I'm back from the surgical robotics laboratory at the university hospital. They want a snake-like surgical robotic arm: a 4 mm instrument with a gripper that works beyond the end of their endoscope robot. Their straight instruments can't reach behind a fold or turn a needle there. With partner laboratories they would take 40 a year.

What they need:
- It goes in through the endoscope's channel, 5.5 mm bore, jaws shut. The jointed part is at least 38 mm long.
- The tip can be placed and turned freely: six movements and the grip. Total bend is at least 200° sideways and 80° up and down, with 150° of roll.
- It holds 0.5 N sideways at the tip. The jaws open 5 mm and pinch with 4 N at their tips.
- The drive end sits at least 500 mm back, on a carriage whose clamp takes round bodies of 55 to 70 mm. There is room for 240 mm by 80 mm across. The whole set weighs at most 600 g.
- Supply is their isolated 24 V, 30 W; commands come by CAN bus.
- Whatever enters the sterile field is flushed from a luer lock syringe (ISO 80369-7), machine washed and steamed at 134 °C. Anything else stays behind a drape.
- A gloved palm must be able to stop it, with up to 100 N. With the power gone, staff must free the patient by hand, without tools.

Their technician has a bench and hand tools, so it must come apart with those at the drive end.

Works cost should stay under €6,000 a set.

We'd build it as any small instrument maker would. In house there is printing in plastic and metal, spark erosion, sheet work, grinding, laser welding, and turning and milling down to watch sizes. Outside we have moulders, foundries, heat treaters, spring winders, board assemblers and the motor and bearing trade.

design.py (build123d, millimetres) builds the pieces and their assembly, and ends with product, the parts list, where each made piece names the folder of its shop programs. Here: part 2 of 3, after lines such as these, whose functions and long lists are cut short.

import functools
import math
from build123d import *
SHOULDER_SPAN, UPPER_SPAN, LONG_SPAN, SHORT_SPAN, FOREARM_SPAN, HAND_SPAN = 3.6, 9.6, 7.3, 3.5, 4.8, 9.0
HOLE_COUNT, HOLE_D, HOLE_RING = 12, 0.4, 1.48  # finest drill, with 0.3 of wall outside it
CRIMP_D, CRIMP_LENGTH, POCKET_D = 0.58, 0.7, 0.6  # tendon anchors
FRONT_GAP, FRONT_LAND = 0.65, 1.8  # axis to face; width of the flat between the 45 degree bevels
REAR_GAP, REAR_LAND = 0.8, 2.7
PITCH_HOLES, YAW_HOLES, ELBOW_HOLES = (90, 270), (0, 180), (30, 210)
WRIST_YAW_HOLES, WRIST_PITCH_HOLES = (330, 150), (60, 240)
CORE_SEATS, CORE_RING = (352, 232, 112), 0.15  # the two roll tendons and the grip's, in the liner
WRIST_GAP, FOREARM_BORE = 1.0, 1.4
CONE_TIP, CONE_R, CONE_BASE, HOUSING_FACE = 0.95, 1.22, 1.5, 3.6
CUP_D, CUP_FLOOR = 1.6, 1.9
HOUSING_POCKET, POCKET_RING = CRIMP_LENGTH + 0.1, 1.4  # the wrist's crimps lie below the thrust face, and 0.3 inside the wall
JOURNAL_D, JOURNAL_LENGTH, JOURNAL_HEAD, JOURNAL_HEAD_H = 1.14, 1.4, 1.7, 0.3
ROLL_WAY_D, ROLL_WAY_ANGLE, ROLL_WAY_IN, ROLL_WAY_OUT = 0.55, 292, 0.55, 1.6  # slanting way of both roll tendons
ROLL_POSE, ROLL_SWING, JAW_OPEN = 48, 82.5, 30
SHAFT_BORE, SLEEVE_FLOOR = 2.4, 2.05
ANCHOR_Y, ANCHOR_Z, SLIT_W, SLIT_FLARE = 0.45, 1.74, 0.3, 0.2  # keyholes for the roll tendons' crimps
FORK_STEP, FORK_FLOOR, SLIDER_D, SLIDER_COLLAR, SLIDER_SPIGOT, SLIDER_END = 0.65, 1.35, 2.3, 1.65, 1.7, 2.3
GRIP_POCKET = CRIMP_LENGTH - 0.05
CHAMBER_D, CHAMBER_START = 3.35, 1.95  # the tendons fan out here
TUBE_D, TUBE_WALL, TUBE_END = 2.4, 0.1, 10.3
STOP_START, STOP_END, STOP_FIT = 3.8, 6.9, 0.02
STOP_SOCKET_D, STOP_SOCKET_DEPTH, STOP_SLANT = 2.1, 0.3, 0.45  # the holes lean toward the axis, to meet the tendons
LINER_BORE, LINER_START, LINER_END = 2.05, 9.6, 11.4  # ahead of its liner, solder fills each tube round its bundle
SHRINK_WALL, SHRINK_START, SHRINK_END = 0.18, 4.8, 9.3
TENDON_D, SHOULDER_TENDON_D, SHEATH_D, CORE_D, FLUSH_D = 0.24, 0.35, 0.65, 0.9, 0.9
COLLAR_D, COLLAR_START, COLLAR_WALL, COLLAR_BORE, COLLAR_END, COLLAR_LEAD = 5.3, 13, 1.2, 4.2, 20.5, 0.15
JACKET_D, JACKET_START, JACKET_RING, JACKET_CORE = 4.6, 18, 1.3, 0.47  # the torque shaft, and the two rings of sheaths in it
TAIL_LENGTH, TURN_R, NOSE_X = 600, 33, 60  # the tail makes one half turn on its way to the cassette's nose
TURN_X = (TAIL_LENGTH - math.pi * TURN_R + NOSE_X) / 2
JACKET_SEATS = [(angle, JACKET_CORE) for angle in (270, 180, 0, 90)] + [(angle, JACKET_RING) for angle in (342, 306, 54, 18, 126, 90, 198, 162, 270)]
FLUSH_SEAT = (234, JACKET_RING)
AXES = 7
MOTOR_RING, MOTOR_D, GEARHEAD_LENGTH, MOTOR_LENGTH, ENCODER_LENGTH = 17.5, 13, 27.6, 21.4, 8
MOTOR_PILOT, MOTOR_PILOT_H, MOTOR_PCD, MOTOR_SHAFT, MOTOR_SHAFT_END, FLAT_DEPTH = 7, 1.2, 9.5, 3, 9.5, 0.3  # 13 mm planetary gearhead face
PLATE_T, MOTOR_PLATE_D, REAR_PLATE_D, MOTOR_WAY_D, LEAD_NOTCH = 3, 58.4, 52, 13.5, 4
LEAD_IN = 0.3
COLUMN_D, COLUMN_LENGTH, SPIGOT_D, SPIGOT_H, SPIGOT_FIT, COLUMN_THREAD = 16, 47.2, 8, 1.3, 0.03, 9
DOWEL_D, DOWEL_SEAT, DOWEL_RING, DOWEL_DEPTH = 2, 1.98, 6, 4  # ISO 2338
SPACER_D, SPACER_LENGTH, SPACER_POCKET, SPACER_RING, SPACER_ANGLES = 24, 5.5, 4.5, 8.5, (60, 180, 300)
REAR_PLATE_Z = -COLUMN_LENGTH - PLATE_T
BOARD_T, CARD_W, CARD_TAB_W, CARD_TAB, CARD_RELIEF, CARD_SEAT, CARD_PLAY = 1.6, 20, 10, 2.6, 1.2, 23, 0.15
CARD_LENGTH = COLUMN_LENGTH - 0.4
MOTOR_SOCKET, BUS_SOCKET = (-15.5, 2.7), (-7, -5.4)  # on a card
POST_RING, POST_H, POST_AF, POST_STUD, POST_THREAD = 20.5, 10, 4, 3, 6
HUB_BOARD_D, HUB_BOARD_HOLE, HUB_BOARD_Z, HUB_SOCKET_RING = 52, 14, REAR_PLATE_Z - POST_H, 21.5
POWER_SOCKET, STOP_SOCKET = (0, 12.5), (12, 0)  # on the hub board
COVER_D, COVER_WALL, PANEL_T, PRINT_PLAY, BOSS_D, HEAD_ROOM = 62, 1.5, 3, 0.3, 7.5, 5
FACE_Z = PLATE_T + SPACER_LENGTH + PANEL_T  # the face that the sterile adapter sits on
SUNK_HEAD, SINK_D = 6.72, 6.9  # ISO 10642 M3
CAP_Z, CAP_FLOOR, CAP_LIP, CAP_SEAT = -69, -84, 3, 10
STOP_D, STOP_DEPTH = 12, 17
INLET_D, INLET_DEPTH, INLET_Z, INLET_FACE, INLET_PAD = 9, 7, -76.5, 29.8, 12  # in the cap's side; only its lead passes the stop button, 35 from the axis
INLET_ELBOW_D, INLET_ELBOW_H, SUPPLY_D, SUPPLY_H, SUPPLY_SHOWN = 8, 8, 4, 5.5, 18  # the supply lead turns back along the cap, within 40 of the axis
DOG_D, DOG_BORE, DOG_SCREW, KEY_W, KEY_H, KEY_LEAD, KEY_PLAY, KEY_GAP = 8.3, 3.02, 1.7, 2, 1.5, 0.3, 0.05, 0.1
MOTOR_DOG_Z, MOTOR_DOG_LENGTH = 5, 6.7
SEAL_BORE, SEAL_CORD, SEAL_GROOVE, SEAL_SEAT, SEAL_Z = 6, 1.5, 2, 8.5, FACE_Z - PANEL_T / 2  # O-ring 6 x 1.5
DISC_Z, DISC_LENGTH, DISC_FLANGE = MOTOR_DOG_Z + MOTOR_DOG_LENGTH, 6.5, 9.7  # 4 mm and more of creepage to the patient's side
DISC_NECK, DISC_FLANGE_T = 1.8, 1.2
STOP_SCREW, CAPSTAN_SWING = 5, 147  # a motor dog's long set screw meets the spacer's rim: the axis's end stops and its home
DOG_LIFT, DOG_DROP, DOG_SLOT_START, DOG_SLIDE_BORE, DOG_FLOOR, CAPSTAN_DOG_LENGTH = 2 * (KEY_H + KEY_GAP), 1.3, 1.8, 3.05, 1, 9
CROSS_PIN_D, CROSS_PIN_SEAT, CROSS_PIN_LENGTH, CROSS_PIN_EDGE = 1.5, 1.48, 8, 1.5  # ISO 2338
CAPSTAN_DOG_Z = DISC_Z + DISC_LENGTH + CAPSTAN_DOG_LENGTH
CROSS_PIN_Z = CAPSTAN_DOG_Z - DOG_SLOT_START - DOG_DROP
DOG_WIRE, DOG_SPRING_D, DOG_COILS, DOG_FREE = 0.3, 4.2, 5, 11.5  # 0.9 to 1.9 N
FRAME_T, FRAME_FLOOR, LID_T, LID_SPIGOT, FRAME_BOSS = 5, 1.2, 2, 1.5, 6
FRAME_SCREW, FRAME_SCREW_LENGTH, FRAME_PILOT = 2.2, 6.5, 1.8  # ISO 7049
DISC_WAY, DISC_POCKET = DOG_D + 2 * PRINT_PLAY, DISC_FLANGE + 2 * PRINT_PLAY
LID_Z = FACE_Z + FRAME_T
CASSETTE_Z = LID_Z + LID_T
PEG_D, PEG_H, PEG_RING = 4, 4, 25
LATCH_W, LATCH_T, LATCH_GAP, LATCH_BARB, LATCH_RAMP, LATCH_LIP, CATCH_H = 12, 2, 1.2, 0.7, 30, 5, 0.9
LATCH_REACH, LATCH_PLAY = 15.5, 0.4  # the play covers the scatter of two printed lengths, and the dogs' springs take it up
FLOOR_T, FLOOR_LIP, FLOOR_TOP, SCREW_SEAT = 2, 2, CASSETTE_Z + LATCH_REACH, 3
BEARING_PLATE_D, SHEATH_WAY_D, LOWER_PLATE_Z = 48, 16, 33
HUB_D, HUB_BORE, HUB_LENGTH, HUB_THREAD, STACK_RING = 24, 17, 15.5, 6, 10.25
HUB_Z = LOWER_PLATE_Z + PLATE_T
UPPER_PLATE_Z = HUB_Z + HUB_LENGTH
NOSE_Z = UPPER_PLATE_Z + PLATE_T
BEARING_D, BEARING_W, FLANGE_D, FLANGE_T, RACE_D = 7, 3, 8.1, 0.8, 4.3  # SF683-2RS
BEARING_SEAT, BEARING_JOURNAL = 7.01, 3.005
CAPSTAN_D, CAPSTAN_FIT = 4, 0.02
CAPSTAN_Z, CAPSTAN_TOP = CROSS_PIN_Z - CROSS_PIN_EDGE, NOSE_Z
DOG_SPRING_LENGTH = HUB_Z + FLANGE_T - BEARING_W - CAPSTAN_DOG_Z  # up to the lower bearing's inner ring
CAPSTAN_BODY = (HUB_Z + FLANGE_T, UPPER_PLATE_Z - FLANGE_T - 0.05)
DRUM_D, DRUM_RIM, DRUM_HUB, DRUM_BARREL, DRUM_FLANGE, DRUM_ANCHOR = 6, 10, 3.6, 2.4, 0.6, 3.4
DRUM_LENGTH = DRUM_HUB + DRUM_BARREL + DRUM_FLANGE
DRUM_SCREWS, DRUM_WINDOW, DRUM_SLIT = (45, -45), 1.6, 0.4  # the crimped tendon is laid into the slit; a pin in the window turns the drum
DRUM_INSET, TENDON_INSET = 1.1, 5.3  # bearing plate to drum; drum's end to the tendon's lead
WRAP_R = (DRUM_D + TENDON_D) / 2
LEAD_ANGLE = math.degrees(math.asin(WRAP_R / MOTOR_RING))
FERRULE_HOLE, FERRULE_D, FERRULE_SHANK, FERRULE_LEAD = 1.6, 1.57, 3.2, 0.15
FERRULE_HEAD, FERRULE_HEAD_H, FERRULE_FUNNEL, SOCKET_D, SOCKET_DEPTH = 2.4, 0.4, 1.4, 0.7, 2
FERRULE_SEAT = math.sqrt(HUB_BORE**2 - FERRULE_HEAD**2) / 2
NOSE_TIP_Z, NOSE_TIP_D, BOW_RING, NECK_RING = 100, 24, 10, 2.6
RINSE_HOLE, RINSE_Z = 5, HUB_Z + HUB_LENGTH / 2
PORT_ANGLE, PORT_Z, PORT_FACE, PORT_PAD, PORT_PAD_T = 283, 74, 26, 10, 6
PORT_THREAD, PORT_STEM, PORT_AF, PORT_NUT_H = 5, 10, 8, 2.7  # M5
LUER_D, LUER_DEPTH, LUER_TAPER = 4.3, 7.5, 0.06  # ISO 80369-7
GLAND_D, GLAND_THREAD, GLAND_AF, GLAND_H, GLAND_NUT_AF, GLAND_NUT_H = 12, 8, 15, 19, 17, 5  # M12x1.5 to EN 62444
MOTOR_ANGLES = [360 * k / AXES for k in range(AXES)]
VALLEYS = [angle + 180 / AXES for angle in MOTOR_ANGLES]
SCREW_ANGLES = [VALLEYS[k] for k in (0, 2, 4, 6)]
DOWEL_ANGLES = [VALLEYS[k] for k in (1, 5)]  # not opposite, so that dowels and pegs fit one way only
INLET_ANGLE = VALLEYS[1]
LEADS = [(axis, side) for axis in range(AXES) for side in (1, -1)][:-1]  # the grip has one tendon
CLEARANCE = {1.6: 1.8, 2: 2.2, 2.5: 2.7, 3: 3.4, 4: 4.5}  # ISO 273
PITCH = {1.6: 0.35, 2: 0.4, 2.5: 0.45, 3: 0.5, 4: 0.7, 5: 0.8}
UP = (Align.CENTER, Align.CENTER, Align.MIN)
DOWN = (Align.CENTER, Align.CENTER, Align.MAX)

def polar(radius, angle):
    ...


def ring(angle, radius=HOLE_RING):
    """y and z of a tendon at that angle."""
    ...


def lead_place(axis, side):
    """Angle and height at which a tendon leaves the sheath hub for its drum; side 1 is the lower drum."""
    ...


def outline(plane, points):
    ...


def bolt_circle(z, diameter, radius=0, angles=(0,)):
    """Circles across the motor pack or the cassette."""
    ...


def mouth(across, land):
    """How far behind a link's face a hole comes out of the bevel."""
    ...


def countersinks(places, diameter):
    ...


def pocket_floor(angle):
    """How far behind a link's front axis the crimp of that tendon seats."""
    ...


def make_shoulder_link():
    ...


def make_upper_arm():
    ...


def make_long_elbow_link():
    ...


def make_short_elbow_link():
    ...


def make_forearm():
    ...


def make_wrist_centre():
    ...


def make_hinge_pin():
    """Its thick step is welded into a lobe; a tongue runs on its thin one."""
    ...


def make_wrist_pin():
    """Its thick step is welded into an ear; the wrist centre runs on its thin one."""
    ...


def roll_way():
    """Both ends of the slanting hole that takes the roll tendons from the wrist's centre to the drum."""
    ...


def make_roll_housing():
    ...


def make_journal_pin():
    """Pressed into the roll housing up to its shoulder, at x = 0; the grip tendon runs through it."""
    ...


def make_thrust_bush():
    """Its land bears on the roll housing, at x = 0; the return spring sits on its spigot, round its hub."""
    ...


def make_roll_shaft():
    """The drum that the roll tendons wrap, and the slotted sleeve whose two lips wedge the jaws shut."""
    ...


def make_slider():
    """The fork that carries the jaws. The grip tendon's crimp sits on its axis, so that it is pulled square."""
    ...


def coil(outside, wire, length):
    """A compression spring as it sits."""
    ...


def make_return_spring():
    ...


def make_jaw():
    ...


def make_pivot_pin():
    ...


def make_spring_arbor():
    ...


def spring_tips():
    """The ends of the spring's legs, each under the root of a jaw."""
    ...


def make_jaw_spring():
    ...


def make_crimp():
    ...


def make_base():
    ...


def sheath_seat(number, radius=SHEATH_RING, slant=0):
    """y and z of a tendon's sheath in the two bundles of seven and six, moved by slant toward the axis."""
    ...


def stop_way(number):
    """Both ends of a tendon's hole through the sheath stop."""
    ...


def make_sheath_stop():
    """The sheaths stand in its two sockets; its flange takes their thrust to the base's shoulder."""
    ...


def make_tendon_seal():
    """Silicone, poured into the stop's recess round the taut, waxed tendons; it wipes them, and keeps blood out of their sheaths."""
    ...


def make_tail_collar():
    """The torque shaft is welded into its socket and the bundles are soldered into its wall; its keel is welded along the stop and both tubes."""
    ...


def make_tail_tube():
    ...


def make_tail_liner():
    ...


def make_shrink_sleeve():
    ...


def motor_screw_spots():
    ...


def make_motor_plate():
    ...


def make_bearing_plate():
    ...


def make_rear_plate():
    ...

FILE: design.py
def make_column():
    with BuildPart() as part:
        Cylinder(COLUMN_D / 2, COLUMN_LENGTH)
        Cylinder((SPIGOT_D - SPIGOT_FIT) / 2, COLUMN_LENGTH + 2 * SPIGOT_H)
        ends = part.faces().sort_by(Axis.Z)
        chamfer(ends[0].edges() + ends[-1].edges(), LEAD_IN)
        for side in (1, -1):
            extrude(bolt_circle(side * (COLUMN_LENGTH / 2 + SPIGOT_H), 4), -side * COLUMN_THREAD, mode=Mode.SUBTRACT)
            extrude(bolt_circle(side * (COLUMN_LENGTH / 2 + SPIGOT_H), 4 - PITCH[4]), -side * (COLUMN_THREAD + 3 * PITCH[4]), mode=Mode.SUBTRACT)
            extrude(bolt_circle(side * COLUMN_LENGTH / 2, DOWEL_SEAT, DOWEL_RING), -side * DOWEL_DEPTH, mode=Mode.SUBTRACT)
    return part.part


def make_spacer():
    with BuildPart() as part:
        Cylinder(SPACER_D / 2, SPACER_LENGTH, align=UP)
        Cylinder((SPIGOT_D - SPIGOT_FIT) / 2, SPIGOT_H, align=DOWN)
        chamfer(part.faces().sort_by(Axis.Z)[0].edges(), LEAD_IN)
        with Locations((0, 0, SPACER_LENGTH)):
            CounterBoreHole(CLEARANCE[4] / 2, SPIGOT_D / 2, SPACER_POCKET)
        for holes in (bolt_circle(0, DOWEL_D, DOWEL_RING), bolt_circle(0, 3, SPACER_RING, SPACER_ANGLES)):
            extrude(holes, SPACER_LENGTH, mode=Mode.SUBTRACT)
    return part.part


def dog(length):
    """A hub with a key along x across its end."""
    with BuildPart() as part:
        Cylinder(DOG_D / 2, length + KEY_H, align=UP)
        half, top = KEY_W / 2, length + KEY_H
        for side in (1, -1):
            flank = [(DOG_D, length), (half, length), (half, top - KEY_LEAD), (half - KEY_LEAD, top), (DOG_D, top)]
            extrude(outline(Plane.YZ, [(side * y, z) for y, z in flank]), DOG_D, both=True, mode=Mode.SUBTRACT)
    return part.part


def make_motor_dog():
    with BuildPart() as part:
        add(dog(MOTOR_DOG_LENGTH))
        extrude(bolt_circle(0, DOG_BORE), MOTOR_SHAFT_END - MOTOR_DOG_Z, mode=Mode.SUBTRACT)
        with Locations(Plane((0, 0, DOG_SCREW), z_dir=(1, 0, 0))):
            Cylinder(2 / 2, DOG_D, align=UP, mode=Mode.SUBTRACT)
        with BuildSketch(Plane.XY.offset(SEAL_Z - MOTOR_DOG_Z)):
            Circle(DOG_D)
            Circle(SEAL_BORE / 2, mode=Mode.SUBTRACT)
        extrude(amount=SEAL_GROOVE / 2, both=True, mode=Mode.SUBTRACT)
    return part.part


def make_capstan_dog():
    travel = DOG_LIFT + DOG_DROP
    with BuildPart() as part:
        add(dog(CAPSTAN_DOG_LENGTH))
        extrude(bolt_circle(0, DOG_SLIDE_BORE), CAPSTAN_DOG_LENGTH - DOG_FLOOR, mode=Mode.SUBTRACT)
        with BuildSketch(Plane.YZ):
            with Locations((0, DOG_SLOT_START + travel / 2)):
                SlotCenterToCenter(travel, CROSS_PIN_D + KEY_PLAY, rotation=90)
        extrude(amount=DOG_D, both=True, mode=Mode.SUBTRACT)
    return part.part


def make_dog_spring():
    return coil(DOG_SPRING_D, DOG_WIRE, DOG_SPRING_LENGTH)


def make_drive_disc():
    """Its flange floats between the adapter's frame and lid, and makes a labyrinth with them."""
    with BuildPart() as part:
        Cylinder(DOG_D / 2, DISC_LENGTH, align=UP)
        extrude(bolt_circle(DISC_NECK, DISC_FLANGE), DISC_FLANGE_T)
        Box(DISC_FLANGE, KEY_W + KEY_PLAY, KEY_H + KEY_GAP, align=UP, mode=Mode.SUBTRACT)
        with Locations((0, 0, DISC_LENGTH)):
            Box(KEY_W + KEY_PLAY, DISC_FLANGE, KEY_H + KEY_GAP, align=DOWN, mode=Mode.SUBTRACT)
    return part.part


def make_sheath_hub():
    """A tube between the bearing plates; its ferrules take the sheaths' thrust."""
    with BuildPart() as part:
        Cylinder(HUB_D / 2, HUB_LENGTH, align=UP)
        Hole(HUB_BORE / 2)
        for holes in (bolt_circle(0, 2 - PITCH[2], STACK_RING, SCREW_ANGLES), bolt_circle(0, DOWEL_SEAT, STACK_RING, DOWEL_ANGLES)):
            extrude(holes, HUB_LENGTH, mode=Mode.SUBTRACT)
        for z, depth in ((0, HUB_THREAD), (HUB_LENGTH, -HUB_THREAD)):
            extrude(bolt_circle(z, 2, STACK_RING, SCREW_ANGLES), depth, mode=Mode.SUBTRACT)
        for angle, z in (lead_place(*lead) for lead in LEADS):
            with Locations(Plane((0, 0, z - HUB_Z), z_dir=(*polar(1, angle), 0))):
                Cylinder(FERRULE_HOLE / 2, HUB_D, align=UP, mode=Mode.SUBTRACT)
    return part.part


def make_ferrule():
    with BuildPart() as part:
        Cylinder(FERRULE_D / 2, FERRULE_SHANK, align=UP)
        chamfer(part.faces().sort_by(Axis.Z)[-1].edges(), FERRULE_LEAD)
        Cylinder(FERRULE_HEAD / 2, FERRULE_HEAD_H, align=DOWN)
        Hole(HOLE_D / 2)
        extrude(bolt_circle(-FERRULE_HEAD_H, SOCKET_D), SOCKET_DEPTH, mode=Mode.SUBTRACT)
        add(countersinks([Pos(0, 0, -FERRULE_HEAD_H)], FERRULE_FUNNEL), mode=Mode.SUBTRACT)
    return part.part


def make_capstan_shaft():
    low, high = (z - CAPSTAN_Z for z in CAPSTAN_BODY)
    with BuildPart() as part:
        Cylinder(BEARING_JOURNAL / 2, CAPSTAN_TOP - CAPSTAN_Z, align=UP)
        chamfer(part.edges().filter_by(GeomType.CIRCLE), LEAD_IN)
        extrude(bolt_circle(low, CAPSTAN_D - CAPSTAN_FIT), high - low)
        with Locations(Plane((0, 0, CROSS_PIN_EDGE), z_dir=(1, 0, 0))):
            Hole(CROSS_PIN_SEAT / 2)
    return part.part


def make_drum():
    with BuildPart() as part:
        revolve(outline(Plane.XZ, [
            (CAPSTAN_D / 2, 0), (DRUM_RIM / 2, 0), (DRUM_RIM / 2, DRUM_HUB), (DRUM_D / 2, DRUM_HUB), (DRUM_D / 2, DRUM_HUB + DRUM_BARREL),
            (DRUM_RIM / 2, DRUM_HUB + DRUM_BARREL), (DRUM_RIM / 2, DRUM_LENGTH), (CAPSTAN_D / 2, DRUM_LENGTH)]), Axis.Z)
        with Locations(*[Plane((0, 0, DRUM_HUB / 2), z_dir=(*polar(1, angle), 0)) for angle in DRUM_SCREWS]):
            Cylinder(2 / 2, DRUM_RIM, align=UP, mode=Mode.SUBTRACT)
        with Locations(Plane((POCKET_D - DRUM_ANCHOR, 0, DRUM_HUB / 2), z_dir=(-1, 0, 0))):
            Cylinder(DRUM_WINDOW / 2, DRUM_RIM, align=UP, mode=Mode.SUBTRACT)
        with Locations((DRUM_SLIT / 2 - DRUM_ANCHOR, 0, 0)):
            Box(DRUM_RIM, DRUM_SLIT, DRUM_LENGTH, align=(Align.MAX, Align.CENTER, Align.MIN), mode=Mode.SUBTRACT)
    return part.part


def make_controller_card():
    with BuildPart() as part:
        with BuildSketch() as shape:
            Rectangle(CARD_LENGTH, CARD_W)
            Rectangle(CARD_LENGTH + 2 * CARD_TAB, CARD_TAB_W)
            with GridLocations(CARD_LENGTH, CARD_TAB_W + CARD_RELIEF, 2, 2):  # the router's reliefs beside the tabs
                Circle(CARD_RELIEF / 2, mode=Mode.SUBTRACT)
        extrude(shape.sketch, BOARD_T)
    return part.part


def make_hub_board():
    with BuildPart() as part:
        Cylinder(HUB_BOARD_D / 2, BOARD_T, align=UP)
        Hole(HUB_BOARD_HOLE / 2)
        extrude(bolt_circle(0, CLEARANCE[2.5], POST_RING, SCREW_ANGLES), BOARD_T, mode=Mode.SUBTRACT)
    return part.part


def latch_side(points, face, way):
    """A latch's or a catch's outline on both sides, as distance from the axis and from a face of the adapter."""
    with BuildSketch(Plane.YZ) as sketch:
        with BuildLine():
            Polyline(*[(y, face + way * z) for y, z in points], close=True)
        make_face()
        mirror(about=Plane.YZ)
    return sketch.sketch


def catches(face, way):
    rim, crest = COVER_D / 2, LATCH_REACH - LATCH_T
    foot = crest - (CATCH_H + 1) / math.tan(math.radians(LATCH_RAMP))
    return latch_side([(rim - 1, LATCH_REACH), (rim + CATCH_H, LATCH_REACH), (rim + CATCH_H, crest), (rim - 1, foot)], face, way)


def latches(face, way):
    """They snap over the catches, and are lifted by their lips."""
    rim, hook = COVER_D / 2, LATCH_REACH + LATCH_PLAY
    inner, outer, barb, knee = rim + LATCH_GAP, rim + LATCH_GAP + LATCH_T, rim + CATCH_H - LATCH_BARB, hook + LATCH_T
    lip, end = barb + LATCH_LIP * math.tan(math.radians(LATCH_RAMP)), knee + LATCH_LIP
    return latch_side([(rim - 1, 0), (inner, 0), (inner, hook), (barb, hook), (barb, knee), (lip, end), (lip + LATCH_T, end),
                       (outer, knee), (outer, -LATCH_T), (rim - 1, -LATCH_T)], face, way)


def make_cover():
    """Shuts the motor pack; only the sealed dogs come through its face."""
    rear, inside = CAP_Z + PRINT_PLAY, FACE_Z - PANEL_T
    with BuildPart() as part:
        extrude(bolt_circle(rear, COVER_D), FACE_Z - rear)
        extrude(catches(FACE_Z, -1), LATCH_W / 2, both=True)
        extrude(bolt_circle(rear, COVER_D - 2 * COVER_WALL), inside - rear, mode=Mode.SUBTRACT)
        extrude(bolt_circle(FACE_Z, PEG_D, PEG_RING, DOWEL_ANGLES), PEG_H)
        chamfer(part.edges().group_by(Axis.Z)[-1], PEG_D / 4)
        with Locations(Plane((0, 0, inside), (1, 0, 0), (0, 0, -1))), PolarLocations(MOTOR_RING, AXES):
            CounterSinkHole(SEAL_SEAT / 2, SEAL_SEAT / 2 + LEAD_IN, PANEL_T, 60)
        with Locations(*[(*polar(SPACER_RING, angle), FACE_Z) for angle in SPACER_ANGLES]):
            CounterSinkHole(CLEARANCE[3] / 2, SINK_D / 2, PANEL_T, 90)
    return part.part


def make_adapter_frame():
    """A tray with a pocket for each drive disc; it snaps onto the motor pack."""
    with BuildPart() as part:
        extrude(bolt_circle(FACE_Z, COVER_D), FRAME_T)
        extrude(bolt_circle(FACE_Z + FRAME_FLOOR, COVER_D - 2 * COVER_WALL), FRAME_T, mode=Mode.SUBTRACT)
        for bosses in (bolt_circle(FACE_Z, DISC_POCKET + 2 * FRAME_FLOOR, MOTOR_RING, MOTOR_ANGLES), bolt_circle(FACE_Z, FRAME_BOSS, POST_RING, SCREW_ANGLES),
                       bolt_circle(FACE_Z, BOSS_D, PEG_RING, DOWEL_ANGLES)):
            extrude(bosses, FRAME_T)
        extrude(latches(FACE_Z, -1), LATCH_W / 2, both=True)
        for holes in (bolt_circle(FACE_Z, DISC_WAY, MOTOR_RING, MOTOR_ANGLES), bolt_circle(FACE_Z + FRAME_FLOOR, DISC_POCKET, MOTOR_RING, MOTOR_ANGLES),
                      bolt_circle(FACE_Z, PEG_D + PRINT_PLAY, PEG_RING, DOWEL_ANGLES), bolt_circle(FACE_Z, FRAME_PILOT, POST_RING, SCREW_ANGLES)):
            extrude(holes, FRAME_T, mode=Mode.SUBTRACT)
    return part.part


def make_adapter_lid():
    """Its spigot centres it between the frame's pockets; the cassette snaps onto it."""
    spigot = 2 * (MOTOR_RING - FRAME_FLOOR) - DISC_POCKET - PRINT_PLAY
    with BuildPart() as part:
        extrude(bolt_circle(LID_Z, spigot), -LID_SPIGOT)
        chamfer(part.faces().sort_by(Axis.Z)[0].edges(), LEAD_IN)
        extrude(bolt_circle(LID_Z, spigot - 2 * COVER_WALL), -LID_SPIGOT, mode=Mode.SUBTRACT)
        extrude(bolt_circle(LID_Z, COVER_D), LID_T)
        extrude(bolt_circle(CASSETTE_Z, PEG_D, PEG_RING, DOWEL_ANGLES), PEG_H)
        chamfer(part.edges().group_by(Axis.Z)[-1], PEG_D / 4)
        extrude(latches(CASSETTE_Z, 1), LATCH_W / 2, both=True)
        for holes in (bolt_circle(LID_Z, DISC_WAY, MOTOR_RING, MOTOR_ANGLES), bolt_circle(LID_Z, FRAME_SCREW + PRINT_PLAY, POST_RING, SCREW_ANGLES)):
            extrude(holes, LID_T, mode=Mode.SUBTRACT)
    return part.part


def make_cassette_floor():
    """A cup with two catches; the heads of the adapter's screws stand in the wells of its own."""
    rim, top, wall, lip = COVER_D / 2, CASSETTE_Z + FLOOR_T, COVER_D / 2 - COVER_WALL, COVER_D / 2 - COVER_WALL - PRINT_PLAY
    with BuildPart() as part:
        revolve(outline(Plane.XZ, [
            (0, CASSETTE_Z), (rim, CASSETTE_Z), (rim, FLOOR_TOP), (lip, FLOOR_TOP), (lip, FLOOR_TOP + FLOOR_LIP), (lip - COVER_WALL, FLOOR_TOP + FLOOR_LIP),
            (lip - COVER_WALL, FLOOR_TOP - COVER_WALL / 2), (wall, FLOOR_TOP - 2 * COVER_WALL), (wall, top), (0, top)]), Axis.Z)
        extrude(catches(CASSETTE_Z, 1), LATCH_W / 2, both=True)
        extrude(bolt_circle(top, BOSS_D, POST_RING, SCREW_ANGLES), LOWER_PLATE_Z - top)
        extrude(bolt_circle(CASSETTE_Z, CLEARANCE[2.5] + 0.2, POST_RING, SCREW_ANGLES), LOWER_PLATE_Z, mode=Mode.SUBTRACT)
        extrude(bolt_circle(CASSETTE_Z, HEAD_ROOM, POST_RING, SCREW_ANGLES), LOWER_PLATE_Z - SCREW_SEAT - CASSETTE_Z, mode=Mode.SUBTRACT)
        for holes in (bolt_circle(CASSETTE_Z, DISC_WAY, MOTOR_RING, MOTOR_ANGLES), bolt_circle(CASSETTE_Z, PEG_D + PRINT_PLAY, PEG_RING, DOWEL_ANGLES)):
            extrude(holes, FLOOR_T, mode=Mode.SUBTRACT)
    return part.part


def port_plane():
    """The seat of the flush port; its normal points out of the hood."""
    return Plane((*polar(PORT_FACE, PORT_ANGLE), PORT_Z), (0, 0, 1), (*polar(1, PORT_ANGLE), 0))

def make_hood():
    """Slides forward along the tail to bare the drums. The washer's jets reach them through its side, where the flush drains too."""
    rim, knee, tip, rear = COVER_D / 2, NOSE_Z + SCREW_SEAT, NOSE_TIP_Z, FLOOR_TOP + PRINT_PLAY
    neck = (GLAND_D + PRINT_PLAY) / 2
    skin = [(rim, rear), (rim, knee), (NOSE_TIP_D / 2, tip), (neck, tip)]
    with BuildPart() as part:
        extrude(bolt_circle(NOSE_Z, BOSS_D, POST_RING, SCREW_ANGLES), tip - NOSE_Z)
        revolve(outline(Plane.XZ, [(neck, rear)] + skin), Axis.Z, mode=Mode.INTERSECT)
        revolve(outline(Plane.XZ, skin + [
            (neck, tip - PANEL_T), (NOSE_TIP_D / 2, tip - PANEL_T), (rim - COVER_WALL, knee - COVER_WALL / 2), (rim - COVER_WALL, rear)]), Axis.Z)
        extrude(bolt_circle(NOSE_Z, CLEARANCE[2.5] + 0.2, POST_RING, SCREW_ANGLES), SCREW_SEAT, mode=Mode.SUBTRACT)
        extrude(bolt_circle(knee, HEAD_ROOM, POST_RING, SCREW_ANGLES), tip - knee, mode=Mode.SUBTRACT)
        with Locations(*[Plane((0, 0, RINSE_Z), z_dir=(*polar(1, angle), 0)) for angle in MOTOR_ANGLES]):
            Cylinder(RINSE_HOLE / 2, COVER_D, align=UP, mode=Mode.SUBTRACT)
        with Locations(port_plane()):
            Cylinder(PORT_PAD / 2, PORT_PAD_T, align=DOWN)
            Cylinder((PORT_THREAD + PRINT_PLAY) / 2, PORT_PAD_T, align=DOWN, mode=Mode.SUBTRACT)
    return part.part


def inlet_plane():
    """The seat of the inlet's flange; its normal points into the cap."""
    return Plane((*polar(INLET_FACE, INLET_ANGLE), INLET_Z), (0, 0, 1), (*polar(-1, INLET_ANGLE), 0))


def make_end_cap():
    floor, board, lip = CAP_FLOOR - PANEL_T, HUB_BOARD_Z - BOARD_T, COVER_D - 2 * (COVER_WALL + PRINT_PLAY)
    with BuildPart() as part:
        extrude(bolt_circle(floor, COVER_D), CAP_Z - floor)
        fillet(part.faces().sort_by(Axis.Z)[0].edges(), 2)
        extrude(bolt_circle(CAP_Z, lip), CAP_LIP)
        with BuildSketch(Plane.XY.offset(CAP_FLOOR)):
            Circle(lip / 2 - COVER_WALL)
            with PolarLocations(INLET_FACE - PANEL_T, 1, INLET_ANGLE):  # a flat for the inlet's nut
                Rectangle(PANEL_T, COVER_D, align=(Align.MIN, Align.CENTER), mode=Mode.SUBTRACT)
        extrude(amount=board - CAP_FLOOR, mode=Mode.SUBTRACT)
        extrude(bolt_circle(CAP_FLOOR, BOSS_D, POST_RING, SCREW_ANGLES), board - CAP_FLOOR)
        extrude(bolt_circle(floor, CLEARANCE[2.5] + 0.2, POST_RING, SCREW_ANGLES), board - floor, mode=Mode.SUBTRACT)
        extrude(bolt_circle(floor, HEAD_ROOM, POST_RING, SCREW_ANGLES), board - CAP_SEAT - floor, mode=Mode.SUBTRACT)
        extrude(bolt_circle(floor, STOP_D + PRINT_PLAY), PANEL_T, mode=Mode.SUBTRACT)
        with Locations(inlet_plane()):
            Cylinder(INLET_PAD / 2, PANEL_T, align=DOWN, mode=Mode.SUBTRACT)
            Cylinder((INLET_D + PRINT_PLAY) / 2, PANEL_T, align=UP, mode=Mode.SUBTRACT)
    return part.part


# ---------------------------------------------------------------- bought parts
def turned(*steps, bore=0):
    """A round part from (diameter, z from, z to) steps."""
    with BuildPart() as part:
        for diameter, low, high in steps:
            extrude(bolt_circle(low, diameter), high - low)
        if bore:
            Hole(bore / 2)
    return part.part


def make_gearmotor():
    motor = -GEARHEAD_LENGTH - MOTOR_LENGTH
    with BuildPart() as part:
        add(turned((MOTOR_PILOT - 0.03, 0, MOTOR_PILOT_H), (MOTOR_D, -GEARHEAD_LENGTH, 0), (MOTOR_D - 0.2, motor, -GEARHEAD_LENGTH), (MOTOR_D, motor - ENCODER_LENGTH, motor)))
        extrude(bolt_circle(-4, MOTOR_SHAFT + 0.04), 4 + MOTOR_PILOT_H, mode=Mode.SUBTRACT)
        extrude(bolt_circle(0, 1.6, MOTOR_PCD / 2, (90, 270)), -3, mode=Mode.SUBTRACT)
    return part.part


def make_gearmotor_shaft():
    with BuildPart() as part:
        add(turned((MOTOR_SHAFT, -3.95, MOTOR_SHAFT_END)))
        with Locations((MOTOR_SHAFT / 2 - FLAT_DEPTH, 0, PLATE_T)):
            Box(1, MOTOR_SHAFT, MOTOR_SHAFT_END, align=(Align.MIN, Align.CENTER, Align.MIN), mode=Mode.SUBTRACT)
    return part.part


def make_seal():
    with BuildPart() as part:
        Torus((SEAL_BORE + SEAL_CORD) / 2, SEAL_CORD / 2)
    return part.part


def make_outer_ring():
    return turned((BEARING_D, FLANGE_T - BEARING_W, 0), (FLANGE_D, 0, FLANGE_T), bore=RACE_D + 0.04)


def make_inner_ring():
    return turned((RACE_D, FLANGE_T - BEARING_W, FLANGE_T), bore=MOTOR_SHAFT)


def with_socket(screw, top, key, depth):
    with BuildPart() as part:
        add(screw)
        with BuildSketch(Plane.XY.offset(top)):
            RegularPolygon(key / 2, 6, major_radius=False)
        extrude(amount=-depth, mode=Mode.SUBTRACT)
    return part.part


def cap_screw(d, length):
    """ISO 4762."""
    head, key = {1.6: (3, 1.5), 2: (3.8, 1.5), 2.5: (4.5, 2), 4: (7, 3)}[d]
    return with_socket(turned((head, 0, d), (d, -length, 0)), d, key, 0.55 * d)


def make_sunk_screw():
    """ISO 10642 M3x8."""
    with BuildPart() as part:
        revolve(outline(Plane.XZ, [(0, 0), (SUNK_HEAD / 2, 0), (3 / 2, (3 - SUNK_HEAD) / 2), (3 / 2, -8), (0, -8)]), Axis.Z)
    return with_socket(part.part, 0, 2, 1.1)


def make_frame_screw():
    """ISO 7049 2.2 x 6.5."""
    with BuildPart() as part:
        revolve(outline(Plane.XZ, [(0, 1.83), (1.4, 1.83), (2.1, 1.06), (2.1, 0), (FRAME_SCREW / 2, 0), (FRAME_SCREW / 2, 1.76 - FRAME_SCREW_LENGTH),
                                   (0.2, -FRAME_SCREW_LENGTH), (0, -FRAME_SCREW_LENGTH)]), Axis.Z)
        with Locations((0, 0, 1.83)), PolarLocations(0, 2, 0, 180):
            Box(2, 0.5, 1, align=DOWN, mode=Mode.SUBTRACT)
    return part.part


def set_screw(length):
    """ISO 4026 M2."""
    with BuildPart() as part:
        Cylinder(2 / 2, length, align=DOWN)
        chamfer(part.faces().sort_by(Axis.Z)[0].edges(), 0.24)
    return with_socket(part.part, 0, 0.9, 1.2)


def dowel(length, diameter=DOWEL_D):
    """ISO 2338."""
    with BuildPart() as part:
        Cylinder(diameter / 2, length, align=UP)
        chamfer(part.edges().filter_by(GeomType.CIRCLE), diameter / 10)
    return part.part


def make_standoff():
    with BuildPart() as part:
        with BuildSketch():
            RegularPolygon(POST_AF / 2, 6, major_radius=False)
        extrude(amount=-POST_H)
        Cylinder(2.5 / 2, POST_STUD, align=UP)
        extrude(bolt_circle(-POST_H, 2.5), POST_THREAD, mode=Mode.SUBTRACT)
    return part.part


def make_gland():
    with BuildPart() as part:
        add(turned((GLAND_D, -GLAND_THREAD, GLAND_H)))
        for low, high in ((0, 4), (6, GLAND_H - 4)):
            with BuildSketch(Plane.XY.offset(low)):
                RegularPolygon(GLAND_AF / 2, 6, major_radius=False)
            extrude(amount=high - low)
        Hole(JACKET_D / 2)  # drawn up on the torque shaft
    return part.part


def make_flush_port():
    """A female luer lock to ISO 80369-7; the flush tube is bonded into its stem."""
    with BuildPart() as part:
        add(turned((PORT_THREAD, -PORT_STEM, 0), (6.5, 0, 9), (7.8, 9, 10)))
        with BuildSketch():
            RegularPolygon(PORT_AF / 2, 6, major_radius=False)
        extrude(amount=2.5)
        Hole(FLUSH_D / 2)
        with Locations((0, 0, 10)):
            Cone((LUER_D - LUER_TAPER * LUER_DEPTH) / 2, LUER_D / 2, LUER_DEPTH, align=DOWN, mode=Mode.SUBTRACT)
    return part.part


def make_stop_button():
    return turned((STOP_D, 0, PANEL_T + STOP_DEPTH), (14, -2, 0), (8, -5, -2), (18, -9, -5))


def make_inlet():
    """The supply lead's right-angle bush, with the start of the lead."""
    with BuildPart() as part:
        add(turned((INLET_D, 0, PANEL_T + INLET_DEPTH), (11, -1.5, 0), (INLET_ELBOW_D, -INLET_ELBOW_H, -1.5)))
        with Locations(Plane((0, 0, -SUPPLY_H), z_dir=(-1, 0, 0))):
            Cylinder(SUPPLY_D / 2, SUPPLY_SHOWN, align=UP)
    return part.part


def panel_nut(d, flats, height):
    with BuildPart() as part:
        with BuildSketch():
            RegularPolygon(flats / 2, 6, major_radius=False)
            Circle(d / 2, mode=Mode.SUBTRACT)
        extrude(amount=height)
    return part.part


# ---------------------------------------------------------------- places
HEIGHT = COVER_D / 2 + 2 * TURN_R
BASE = Pos(0, 0, HEIGHT)
SHOULDER = BASE * Pos(-SHOULDER_SPAN)
UPPER = SHOULDER * Pos(-UPPER_SPAN)
LONG = UPPER * Pos(-LONG_SPAN)
SHORT = LONG * Pos(-SHORT_SPAN)
WRIST = SHORT * Pos(-FOREARM_SPAN)
GRIPPER = WRIST * Pos(-HAND_SPAN) * Rot(-ROLL_POSE, 0, 0)
JAWS = [GRIPPER * Rot(turn, 0, 0) * Rot(0, JAW_OPEN, 0) for turn in (0, 180)]
SPRING = GRIPPER * Plane((0, -spring_tips()[1].Z / 2, 0), (-1, 0, 0), (0, 1, 0)).location
BUNDLES = [BASE * Pos(0, side * TUBE_D / 2) for side in (-1, 1)]
DRIVE = Plane((NOSE_X - NOSE_TIP_Z, 0, COVER_D / 2), (0, 0, 1), (1, 0, 0)).location
MOTORS = [DRIVE * Rot(0, 0, angle) * Pos(MOTOR_RING) for angle in MOTOR_ANGLES]
CARDS = [DRIVE * Plane((*polar(CARD_SEAT, angle), -COLUMN_LENGTH / 2), (0, 0, 1), (*polar(1, angle), 0)).location for angle in VALLEYS]
HUB_BOARD = DRIVE * Pos(0, 0, HUB_BOARD_Z) * Rot(180, 0, 0)
INLET, PORT = DRIVE * inlet_plane().location, DRIVE * port_plane().location
FLIP, OUTWARD = Rot(180, 0, 0), Rot(0, 90, 0)
CAPSTANS = [motor * Rot(0, 0, 90) for motor in MOTORS]
MOTOR_DOGS = [motor * Pos(0, 0, MOTOR_DOG_Z) for motor in MOTORS]
CAPSTAN_DOGS = [capstan * Pos(0, 0, CAPSTAN_DOG_Z) * FLIP for capstan in CAPSTANS]
DRUMS = [MOTORS[axis] * (Pos(0, 0, HUB_Z + DRUM_INSET) if side > 0 else Pos(0, 0, UPPER_PLATE_Z - DRUM_INSET) * FLIP) for axis, side in LEADS]
DRUM_SCREW_SEATS = [drum * Rot(0, 0, angle) * Pos((CAPSTAN_D - CAPSTAN_FIT) / 2 + 3, 0, DRUM_HUB / 2) * OUTWARD for drum in DRUMS for angle in DRUM_SCREWS]
BEARINGS = [motor * seat for seat in (Pos(0, 0, HUB_Z), Pos(0, 0, UPPER_PLATE_Z) * FLIP) for motor in MOTORS]
FERRULES = [DRIVE * Rot(0, 0, angle) * Pos(FERRULE_SEAT, 0, z) * OUTWARD for angle, z in (lead_place(*lead) for lead in LEADS)]

# The hinges from the base outward: the place, and the turn of its axis from z.
HINGES = [(BASE, 90), (SHOULDER, 0), (UPPER, 0), (LONG, 0), (SHORT, 0)]
HINGE_PINS = [place * Rot(turn + side, 0, 0) for place, turn in HINGES for side in (0, 180)]
WRIST_PINS = [WRIST * Rot(turn, 0, 0) for turn in (0, 180, 90, 270)]

# The crimps, each placed by the end that its tendon leaves.
CRIMPS = [SHOULDER * Pos(pocket_floor(angle), *ring(angle)) for angle in PITCH_HOLES]
CRIMPS += [UPPER * Pos(pocket_floor(angle), *ring(angle)) for angle in YAW_HOLES]
CRIMPS += [WRIST * Pos(WRIST_GAP + CRIMP_LENGTH, *ring(angle)) for angle in ELBOW_HOLES]
CRIMPS += [WRIST * Pos(HOUSING_POCKET - HOUSING_FACE, *ring(angle, POCKET_RING)) for angle in WRIST_YAW_HOLES + WRIST_PITCH_HOLES]
CRIMPS += [GRIPPER * Pos(SLEEVE_FLOOR, side * ANCHOR_Y, ANCHOR_Z) for side in (-1, 1)]
CRIMPS += [GRIPPER * Pos(FORK_FLOOR + GRIP_POCKET)]


def at(place, *point):
    return [round(v, 3) for v in (place * Pos(*point)).position]


def way(place, *direction):
    return [round(v, 4) for v in ((place * Pos(*direction)).position - place.position).normalized()]


def stop(body, place, point, direction=(1, 0, 0)):
    """A point of a cable, and its direction there."""
    return [body, at(place, *point), way(place, *direction)]


def on_circle(radius, angles, z):
    return [DRIVE * Pos(*polar(radius, angle), z) for angle in angles]


# ---------------------------------------------------------------- tendons
LINKS = [("short elbow link", SHORT, SHORT_SPAN), ("long elbow link", LONG, LONG_SPAN), ("upper arm", UPPER, UPPER_SPAN), ("shoulder link", SHOULDER, SHOULDER_SPAN)]
AXIS_NAMES = ["shoulder pitch", "shoulder yaw", "elbow", "wrist yaw", "wrist pitch", "roll", "grip"]


def through_links(links, y, z):
    """Both mouths of a tendon's hole in each of these links, and in the base."""
    points = []
    for body, place, span in links:
        rear = span - REAR_GAP - mouth(z if place is SHOULDER else y, REAR_LAND)
        points += [stop(body, place, (FRONT_GAP + mouth(y, FRONT_LAND), y, z)), stop(body, place, (rear, y, z))]
    return points + [stop("base", BASE, (FRONT_GAP + mouth(z, FRONT_LAND), y, z)), stop("base", BASE, (CHAMBER_START, y, z))]


def through_forearm(y, z):
    return [stop("forearm", WRIST, (x, y, z)) for x in (WRIST_GAP, FOREARM_SPAN - REAR_GAP - mouth(y, REAR_LAND))] + through_links(LINKS, y, z)


def through_core(angle):
    """The roll and grip tendons lie in the middle of the ball and of the liner."""
    y, z = ring(angle, CORE_RING)
    return [stop("wrist centre", WRIST, (0, y, z))] + through_forearm(y, z)


def roll_tendon(side):
    """From the sleeve half round the drum, and down the housing's slanting way; side -1 wraps over the top."""
    inner, outer = roll_way()
    slant, beside = tuple(inner - outer), Vector(0, *ring(ROLL_WAY_ANGLE - side * 90, TENDON_D / 2))
    wraps = {-1: [("roll shaft", -5.75, 116, 1.8, 45), ("roll housing", -4.75, 42, 1.66, 60), ("roll housing", -4.1, -12, 1.66, 72)],
             1: [("roll shaft", -5.9, 168, 1.72, -60), ("roll housing", -4.9, 268, 1.72, -55), ("roll housing", -4.2, 284, 1.76, -20)]}[side]
    points = [stop("roll shaft", GRIPPER, (x, side * ANCHOR_Y, ANCHOR_Z)) for x in (SLEEVE_FLOOR - CRIMP_LENGTH, SLEEVE_FLOOR)]
    for body, x, angle, radius, lead in wraps:
        axial, round_about = polar(1, lead)
        points.append(stop(body, WRIST, (x, *ring(angle, radius)), (axial, *ring(angle - 90, round_about))))
    points += [stop("roll housing", WRIST, tuple(end + beside), slant) for end in (outer + (outer - inner) * 0.03, inner)]
    return points + through_core(CORE_SEATS[side > 0])


def grip_tendon():
    """From the slider straight back through the journal pin."""
    points = [stop("slider", GRIPPER, (x, 0, 0)) for x in (FORK_FLOOR, SLIDER_END)]
    points += [stop("roll housing", WRIST, (x, 0, 0)) for x in (-HOUSING_FACE - JOURNAL_LENGTH - JOURNAL_HEAD_H, -CUP_FLOOR)]
    return points + through_core(CORE_SEATS[-1])


def arm_tendons():
    """The thirteen tendons from their crimps to the base."""
    def anchor(body, number):
        return [stop(body, CRIMPS[number], (-CRIMP_LENGTH, 0, 0))]
    paths = [anchor("shoulder link", k) + through_links(LINKS[3:], *ring(angle))[1:] for k, angle in enumerate(PITCH_HOLES)]
    paths += [anchor("upper arm", 2 + k) + through_links(LINKS[2:], *ring(angle))[1:] for k, angle in enumerate(YAW_HOLES)]
    paths += [anchor("forearm", 4 + k) + through_forearm(*ring(angle))[1:] for k, angle in enumerate(ELBOW_HOLES)]
    for k, angle in enumerate(WRIST_YAW_HOLES + WRIST_PITCH_HOLES):
        over_ball = [stop(body, WRIST, (x, *ring(angle))) for body, x in (("roll housing", -(CONE_TIP + CONE_BASE) / 2), ("wrist centre", 0))]
        paths.append(anchor("roll housing", 6 + k) + over_ball + through_forearm(*ring(angle)))
    return paths + [roll_tendon(-1), roll_tendon(1), grip_tendon()]


def along_tail(y=0, z=0, start=JACKET_START):
    """Through the torque shaft, that far off its middle, to the gland's inner end."""
    points = [stop("base", BASE, (x, y, z)) for x in (start, 2 * JACKET_START)]
    for angle in range(0, 181, 45):
        up, along = polar(TURN_R + z, angle)
        points.append(stop("base", BASE, (TURN_X + along, y, up - TURN_R), (up, 0, -along)))
    return points + [stop("base", DRIVE, (-z, -y, NOSE_TIP_Z + depth), (0, 0, -1)) for depth in (GLAND_H, -GLAND_THREAD)]


def sheath(number):
    """From the stop in the base along the tail, through its bow in the hood, and round into its ferrule."""
    angle, z = lead_place(*LEADS[number])
    neck = z + FERRULE_SEAT - FERRULE_HEAD_H - NECK_RING
    points = [stop("base", BASE, (x, *sheath_seat(number))) for x in (STOP_END - STOP_SOCKET_DEPTH, COLLAR_START + COLLAR_WALL)]
    points += along_tail(*ring(*JACKET_SEATS[number]), COLLAR_END)
    points += [stop("base", DRIVE, (*polar(radius, angle), level), (0, 0, -1)) for radius, level in ((BOW_RING, (NOSE_TIP_Z - GLAND_THREAD + neck) / 2), (NECK_RING, neck))]
    return points + [stop("base", FERRULES[number], (0, 0, depth - FERRULE_HEAD_H), (0, 0, 1)) for depth in (0, SOCKET_DEPTH)]


def flush_tube():
    """From the flush port down the torque shaft to the collar; the water comes back along the sheaths."""
    return along_tail(*ring(*FLUSH_SEAT)) + [stop("base", PORT, (0, 0, -depth), (0, 0, 1)) for depth in (PORT_STEM, PORT_PAD_T)]


def on_drum(number):
    """From the ferrule one and three quarter turns round the drum, to a crimp in its window."""
    capstan, drum = AXIS_NAMES[LEADS[number][0]] + " capstan", DRUMS[number]
    start, end, steps = 90 + LEAD_ANGLE, -160 - 360, 9
    points = [stop("base", FERRULES[number], (0, 0, FERRULE_SHANK), (0, 0, 1))]
    for k in range(steps + 1):
        angle, z = start + (end - start) * k / steps, TENDON_INSET + (DRUM_HUB + 0.9 - TENDON_INSET) * k / steps
        points.append(stop("base" if k < 3 else capstan, drum, (*polar(WRAP_R, angle), z), (*polar(1, angle - 90), 0)))
    return points + [stop(capstan, drum, (-DRUM_ANCHOR, 0, z), (0, 0, -1)) for z in (DRUM_HUB - 0.1, DRUM_HUB / 2)]


def tendon(number, arm):
    front, rear = stop_way(number)
    return arm + [stop("base", BASE, tuple(front), tuple(rear - front))] + sheath(number) + on_drum(number)


# ---------------------------------------------------------------- leads
SOCKET_H, SOCKET_MOUTH, LEAD_R = 1.5, 2.6, 27.6  # JST SH side-entry sockets; the leads pass between plates and cover
PLUG_H = 6  # JST PH upright sockets


def motor_lead(axis):
    x, y = MOTOR_SOCKET
    return [stop("base", MOTORS[axis], (MOTOR_D / 2, 0, -GEARHEAD_LENGTH - MOTOR_LENGTH - ENCODER_LENGTH + 1.5)),
            stop("base", DRIVE, (*polar(LEAD_R, MOTOR_ANGLES[axis] + 10), REAR_PLATE_Z - 1), (*polar(0.7, MOTOR_ANGLES[axis] + 100), 1)),
            stop("base", CARDS[axis], (x - SOCKET_MOUTH, y, BOARD_T + SOCKET_H))]


def bus_lead(axis):
    x, y = BUS_SOCKET
    angle = VALLEYS[axis] + 180 / AXES
    return [stop("base", DRIVE, (*polar(HUB_SOCKET_RING + SOCKET_MOUTH, angle), HUB_BOARD_Z - BOARD_T - SOCKET_H), (*polar(1, angle), 0)),
            stop("base", DRIVE, (*polar(LEAD_R, angle - 3), HUB_BOARD_Z + 0.5), (*polar(0.4, angle - 90), 1)),
            *[stop("base", CARDS[axis], (along, y, BOARD_T + SOCKET_H + lift)) for along, lift in ((-CARD_LENGTH / 2 - PLATE_T, 0.3), (x - SOCKET_MOUTH, 0))]]


def service_loop(radius, angles, height):
    """Slack in the end cap, which lets it be lifted aside with its leads plugged in."""
    return [stop("base", DRIVE, (*polar(radius, angle), CAP_FLOOR + height), (*polar(angles.step, angle + 90), 0)) for angle in angles]


def inlet_lead(core):
    """Core -1 is the supply, 0 its return, and 1 the bundle of bus, watchdog and status."""
    x, y = POWER_SOCKET
    pin, apart = x - 3 + (2 if core < 0 else 4) * core, 1.2 * core
    return [stop("base", INLET, (apart, 0, PANEL_T + INLET_DEPTH), (0, 0, 1)),
            *service_loop(15, range(55, -46, -50), INLET_Z - CAP_FLOOR + apart),
            stop("base", HUB_BOARD, (pin, y, BOARD_T + PLUG_H), (0, 0, -1))]


def stop_lead(contact):
    """A pair of cores for each of the button's contacts, 1 and -1."""
    x, y = STOP_SOCKET
    return [stop("base", DRIVE, (STOP_D / 2, 0, CAP_FLOOR + 4.5 + contact)), *service_loop(10, range(50, 301, 50), 4.5 + contact),
            stop("base", HUB_BOARD, (x, y + 2 * contact, BOARD_T + PLUG_H), (0, 0, -1))]


def copies(name, *numbers):
    return [f"{name}-{number}" for number in numbers]


def first(name, count):
    return copies(name, *range(1, count + 1))


def put(names, direction=None, travel=None):
    return {"put": names, "from": list(direction), "travel": travel} if direction else {"put": names}


def tapped(d, start, end):
    return {"male": False, "d": d, "pitch": PITCH[d], "from": list(start), "to": list(end)}


def tapped_circle(d, radius, angles, top, bottom):
    return [tapped(d, (*polar(radius, angle), top), (*polar(radius, angle), bottom)) for angle in angles]


def made(folder, material, finish, **more):
    return {"folder": folder, "material": material, "finish": finish, **more}


if __name__ == "__main__":
    hinge_pin, wrist_pin, crimp, jaw, tail_tube, tail_liner = make_hinge_pin(), make_wrist_pin(), make_crimp(), make_jaw(), make_tail_tube(), make_tail_liner()
    gearmotor, gearmotor_shaft, motor_dog, seal, card = make_gearmotor(), make_gearmotor_shaft(), make_motor_dog(), make_seal(), make_controller_card()
    drive_disc, capstan_dog, capstan_shaft, drum = make_drive_disc(), make_capstan_dog(), make_capstan_shaft(), make_drum()
    outer_ring, inner_ring, bearing_plate, ferrule = make_outer_ring(), make_inner_ring(), make_bearing_plate(), make_ferrule()
    dog_spring, cross_pin, standoff, short_dowel = make_dog_spring(), dowel(CROSS_PIN_LENGTH, CROSS_PIN_D), make_standoff(), dowel(6)
    short_set_screw, long_set_screw, sunk_screw, frame_screw = set_screw(3), set_screw(STOP_SCREW), make_sunk_screw(), make_frame_screw()
    motor_screw, stack_screw, cassette_screw, end_screw = cap_screw(1.6, 5), cap_screw(2, 8), cap_screw(2.5, 6), cap_screw(2.5, 16)
    panel, nose = DRIVE * Pos(0, 0, CAP_FLOOR - PANEL_T), DRIVE * Pos(0, 0, NOSE_TIP_Z)
    on_flat = Pos(MOTOR_SHAFT / 2 - FLAT_DEPTH + STOP_SCREW, 0, DOG_SCREW) * OUTWARD  # a stop screw's tip bears on its shaft's flat

    def both_ends(radius, angles, low, high):
        return [place * FLIP for place in on_circle(radius, angles, low)] + on_circle(radius, angles, high)

    assembly = Compound(children=[
        BASE * make_base(),  # Base-1
        SHOULDER * make_shoulder_link(),  # Shoulder link-1
        UPPER * make_upper_arm(),  # Upper arm-1
        LONG * make_long_elbow_link(),  # Long elbow link-1
        SHORT * make_short_elbow_link(),  # Short elbow link-1
        WRIST * make_forearm(),  # Forearm-1
        WRIST * make_wrist_centre(),  # Wrist centre-1
        WRIST * make_roll_housing(),  # Roll housing-1
        *[place * hinge_pin for place in HINGE_PINS],  # Hinge pin
        *[place * wrist_pin for place in WRIST_PINS],  # Wrist pin
        *[place * crimp for place in CRIMPS],  # Tendon crimp
        WRIST * Pos(-HOUSING_FACE) * make_journal_pin(),  # Journal pin-1
        WRIST * Pos(-HOUSING_FACE) * make_thrust_bush(),  # Thrust bush-1
        GRIPPER * make_roll_shaft(),  # Roll shaft-1
        GRIPPER * Pos(SLIDER_COLLAR) * OUTWARD * make_return_spring(),  # Return spring-1
        GRIPPER * make_slider(),  # Slider-1
        *[place * jaw for place in JAWS],  # Jaw
        GRIPPER * Rot(-90, 0, 0) * make_pivot_pin(),  # Pivot pin-1
        GRIPPER * Rot(-90, 0, 0) * make_spring_arbor(),  # Spring arbor-1
        SPRING * make_jaw_spring(),  # Jaw spring-1
        BASE * make_sheath_stop(),  # Sheath stop-1
        *[place * Pos(STOP_END) * tail_tube for place in BUNDLES],  # Tail tube
        *[place * Pos(LINER_START) * tail_liner for place in BUNDLES],  # Tail liner
        BASE * Pos(SHRINK_START) * make_shrink_sleeve(),  # Shrink sleeve-1
        BASE * make_tail_collar(),  # Tail collar-1
        BASE * make_tendon_seal(),  # Tendon seal-1
        *[DRIVE * Pos(0, 0, z) * bearing_plate for z in (LOWER_PLATE_Z, UPPER_PLATE_Z)],  # Bearing plate
        DRIVE * Pos(0, 0, HUB_Z) * make_sheath_hub(),  # Sheath hub-1
        *[place * ferrule for place in FERRULES],  # Ferrule
        *[place * short_dowel for place in both_ends(STACK_RING, DOWEL_ANGLES, HUB_Z + PLATE_T, UPPER_PLATE_Z - PLATE_T)],  # Hub dowel
        *[place * stack_screw for place in both_ends(STACK_RING, SCREW_ANGLES, LOWER_PLATE_Z, NOSE_Z)],  # Stack screw
        *[place * Pos(0, 0, CAPSTAN_Z) * capstan_shaft for place in CAPSTANS],  # Capstan shaft
        *[place * drum for place in DRUMS],  # Drum
        *[place * short_set_screw for place in DRUM_SCREW_SEATS],  # Drum screw
        *[place * outer_ring for place in BEARINGS],  # Bearing outer ring
        *[place * inner_ring for place in BEARINGS],  # Bearing inner ring
        *[place * capstan_dog for place in CAPSTAN_DOGS],  # Capstan dog
        *[place * Pos(-CROSS_PIN_LENGTH / 2, 0, CROSS_PIN_Z) * OUTWARD * cross_pin for place in CAPSTANS],  # Cross pin
        *[place * Pos(0, 0, CAPSTAN_DOG_Z) * dog_spring for place in CAPSTANS],  # Dog spring
        DRIVE * make_cassette_floor(),  # Cassette floor-1
        DRIVE * make_hood(),  # Hood-1
        *[place * cassette_screw for place in both_ends(POST_RING, SCREW_ANGLES, LOWER_PLATE_Z - SCREW_SEAT, NOSE_Z + SCREW_SEAT)],  # Cassette screw
        nose * make_gland(),  # Gland-1
        nose * Pos(0, 0, -PANEL_T - GLAND_NUT_H) * panel_nut(GLAND_D, GLAND_NUT_AF, GLAND_NUT_H),  # Gland nut-1
        PORT * make_flush_port(),  # Flush port-1
        PORT * Pos(0, 0, -PORT_PAD_T - PORT_NUT_H) * panel_nut(PORT_THREAD, PORT_AF, PORT_NUT_H),  # Flush port nut-1
        DRIVE * make_adapter_frame(),  # Adapter frame-1
        *[place * Pos(0, 0, DISC_Z) * drive_disc for place in MOTORS],  # Drive disc
        DRIVE * make_adapter_lid(),  # Adapter lid-1
        *[place * frame_screw for place in on_circle(POST_RING, SCREW_ANGLES, CASSETTE_Z)],  # Adapter screw

        DRIVE * Pos(0, 0, PLATE_T) * FLIP * make_motor_plate(),  # Motor plate-1
        *[place * gearmotor for place in MOTORS],  # Gearmotor
        *[place * gearmotor_shaft for place in MOTORS],  # Gearmotor shaft
        *[DRIVE * Pos(spot.X, spot.Y, PLATE_T) * motor_screw for spot in motor_screw_spots()],  # Motor screw
        *[place * motor_dog for place in MOTOR_DOGS],  # Motor dog
        *[place * on_flat * long_set_screw for place in MOTOR_DOGS],  # Stop screw
        *[place * Pos(0, 0, SEAL_Z) * seal for place in MOTORS],  # Dog seal
        DRIVE * Pos(0, 0, PLATE_T) * make_spacer(),  # Spacer-1
        DRIVE * Pos(0, 0, -COLUMN_LENGTH / 2) * make_column(),  # Column-1
        DRIVE * Pos(DOWEL_RING, 0, -3) * dowel(8),  # Front dowel-1
        DRIVE * Pos(DOWEL_RING, 0, REAR_PLATE_Z) * short_dowel,  # Rear dowel-1
        DRIVE * Pos(0, 0, PLATE_T + SPACER_LENGTH - SPACER_POCKET) * cap_screw(4, 10),  # Front column screw-1
        DRIVE * Pos(0, 0, REAR_PLATE_Z) * FLIP * cap_screw(4, 8),  # Rear column screw-1
        *[place * card for place in CARDS],  # Controller card
        DRIVE * Pos(0, 0, REAR_PLATE_Z) * make_rear_plate(),  # Rear plate-1
        *[place * standoff for place in on_circle(POST_RING, SCREW_ANGLES, REAR_PLATE_Z)],  # Standoff
        HUB_BOARD * make_hub_board(),  # Hub board-1
        DRIVE * make_cover(),  # Cover-1
        *[place * sunk_screw for place in on_circle(SPACER_RING, SPACER_ANGLES, FACE_Z - (SINK_D - SUNK_HEAD) / 2)],  # Cover screw
        DRIVE * make_end_cap(),  # End cap-1
        *[place * FLIP * end_screw for place in on_circle(POST_RING, SCREW_ANGLES, HUB_BOARD_Z - BOARD_T - CAP_SEAT)],  # End cap screw
        panel * make_stop_button(),  # Stop button-1
        panel * Pos(0, 0, PANEL_T) * panel_nut(STOP_D, 14, 2),  # Stop button nut-1
        INLET * make_inlet(),  # Inlet-1
        INLET * Pos(0, 0, PANEL_T) * panel_nut(INLET_D, 11, 2),  # Inlet nut-1
    ])

    # The arm's lugs work at 700 MPa, and at up to 1100 with both shoulder axes at their peak.
    # Links and pins are put together soft, welded hot, and hardened as one chain to 48 HRC (yield 1300 MPa), as a box-lock forceps is.
    HARD, STEEL, ALUMINIUM, POLISHED = "stainless steel 420", "stainless steel 316", "aluminium 6061-T6", "stainless steel"
    X, Y, Z, FORWARD, BACK = (1, 0, 0), (0, 1, 0), (0, 0, 1), (-1, 0, 0), (1, 0, 0)
    MOTOR = "brushless servo motor 13 mm, 24 V 6 W, planetary 275:1, Hall sensors and 256-count encoder"
    BEARING = "stainless flanged ball bearing SF683-2RS 3x7x3, sealed, with autoclavable grease"
    A4 = {"material": STEEL, "finish": POLISHED}
    drums_of = [[k + 1 for k, lead in enumerate(LEADS) if lead[0] == axis] for axis in range(AXES)]
    screws_of = [[2 * drum - k for drum in drums for k in (1, 0)] for drums in drums_of]
    pin_owners = [name for name in ("Base", "Shoulder link", "Upper arm", "Long elbow link", "Short elbow link") for _ in range(2)]

    # The tendons break at 90 N and the shoulder's at 190 N; the tail's friction asks 1.5 times the arm's pull of each drum.
    # Each card's comparator cuts its bridge at 0.16 A, which is 77 N, whatever its processor does; on the shoulder's two cards a solder bridge makes it 0.25 A, or 119 N.
    PEAK, GRIP_PULL = 1.2, 30  # the grip's pull gives each jaw 30 N mm
    SKEW_LEVER, ROLL_LEVER = abs(ring(30)[0]), 1.36
    # For each axis: the tendons' lever in mm and the lever that it is rated on, their pull at the arm in N, the joint's friction in N mm, and degrees a second.
    # Shoulder and roll are rated on what is left of their levers at the ends of their ranges. The elbow's levers and friction are the sums over its three hinges.
    # At 50 degrees a shoulder needs 46 N mm: 22 for the payload, 9 for the grip's tendon and 15 for the other ten. The wrist needs 20: 7.5 for the payload, the rest for the grip and roll tendons.
    TENDON_DRIVES = {"shoulder pitch": (HOLE_RING, 0.89, 60, 7, 60), "shoulder yaw": (HOLE_RING, 0.89, 60, 7, 60), "elbow": (3 * SKEW_LEVER, 3 * SKEW_LEVER, 20, 13, 60),
                     "wrist yaw": (SKEW_LEVER, SKEW_LEVER, 20, 3, 90), "wrist pitch": (SKEW_LEVER, SKEW_LEVER, 20, 3, 90), "roll": (ROLL_LEVER, 1.0, 20, 9, 120)}

    def hinge(name, on, moves, place, axis, reach):
        return {"name": name, "type": "hinge", "on": on, "moves": moves, "at": at(place, 0), "axis": way(place, *axis), **({"range": reach} if reach else {})}

    def motor_of(axis):
        return copies("Gearmotor", axis + 1) + copies("Gearmotor shaft", axis + 1)

    def pins_in(name, places, *numbers):
        return [put(copies(name, k), way(places[k - 1], *Z), 3) for k in numbers]

    def bearing(number):
        return copies("Bearing outer ring", number) + copies("Bearing inner ring", number)

    product = {
        "name": "Rolling-tip flexible surgical instrument, 4 mm, with its cassette and motor pack",
        "yearly": 40,
        "pieces": {
            "Base": made("base", HARD, POLISHED),
            "Shoulder link": made("shoulder_link", HARD, POLISHED),
            "Upper arm": made("upper_arm", HARD, POLISHED),
            "Long elbow link": made("long_elbow_link", HARD, POLISHED),
            "Short elbow link": made("short_elbow_link", HARD, POLISHED),
            "Forearm": made("forearm", HARD, POLISHED),
            "Wrist centre": made("wrist_centre", HARD, POLISHED),
            "Roll housing": made("roll_housing", HARD, POLISHED),
            "Hinge pin": made("hinge_pin", HARD, POLISHED),
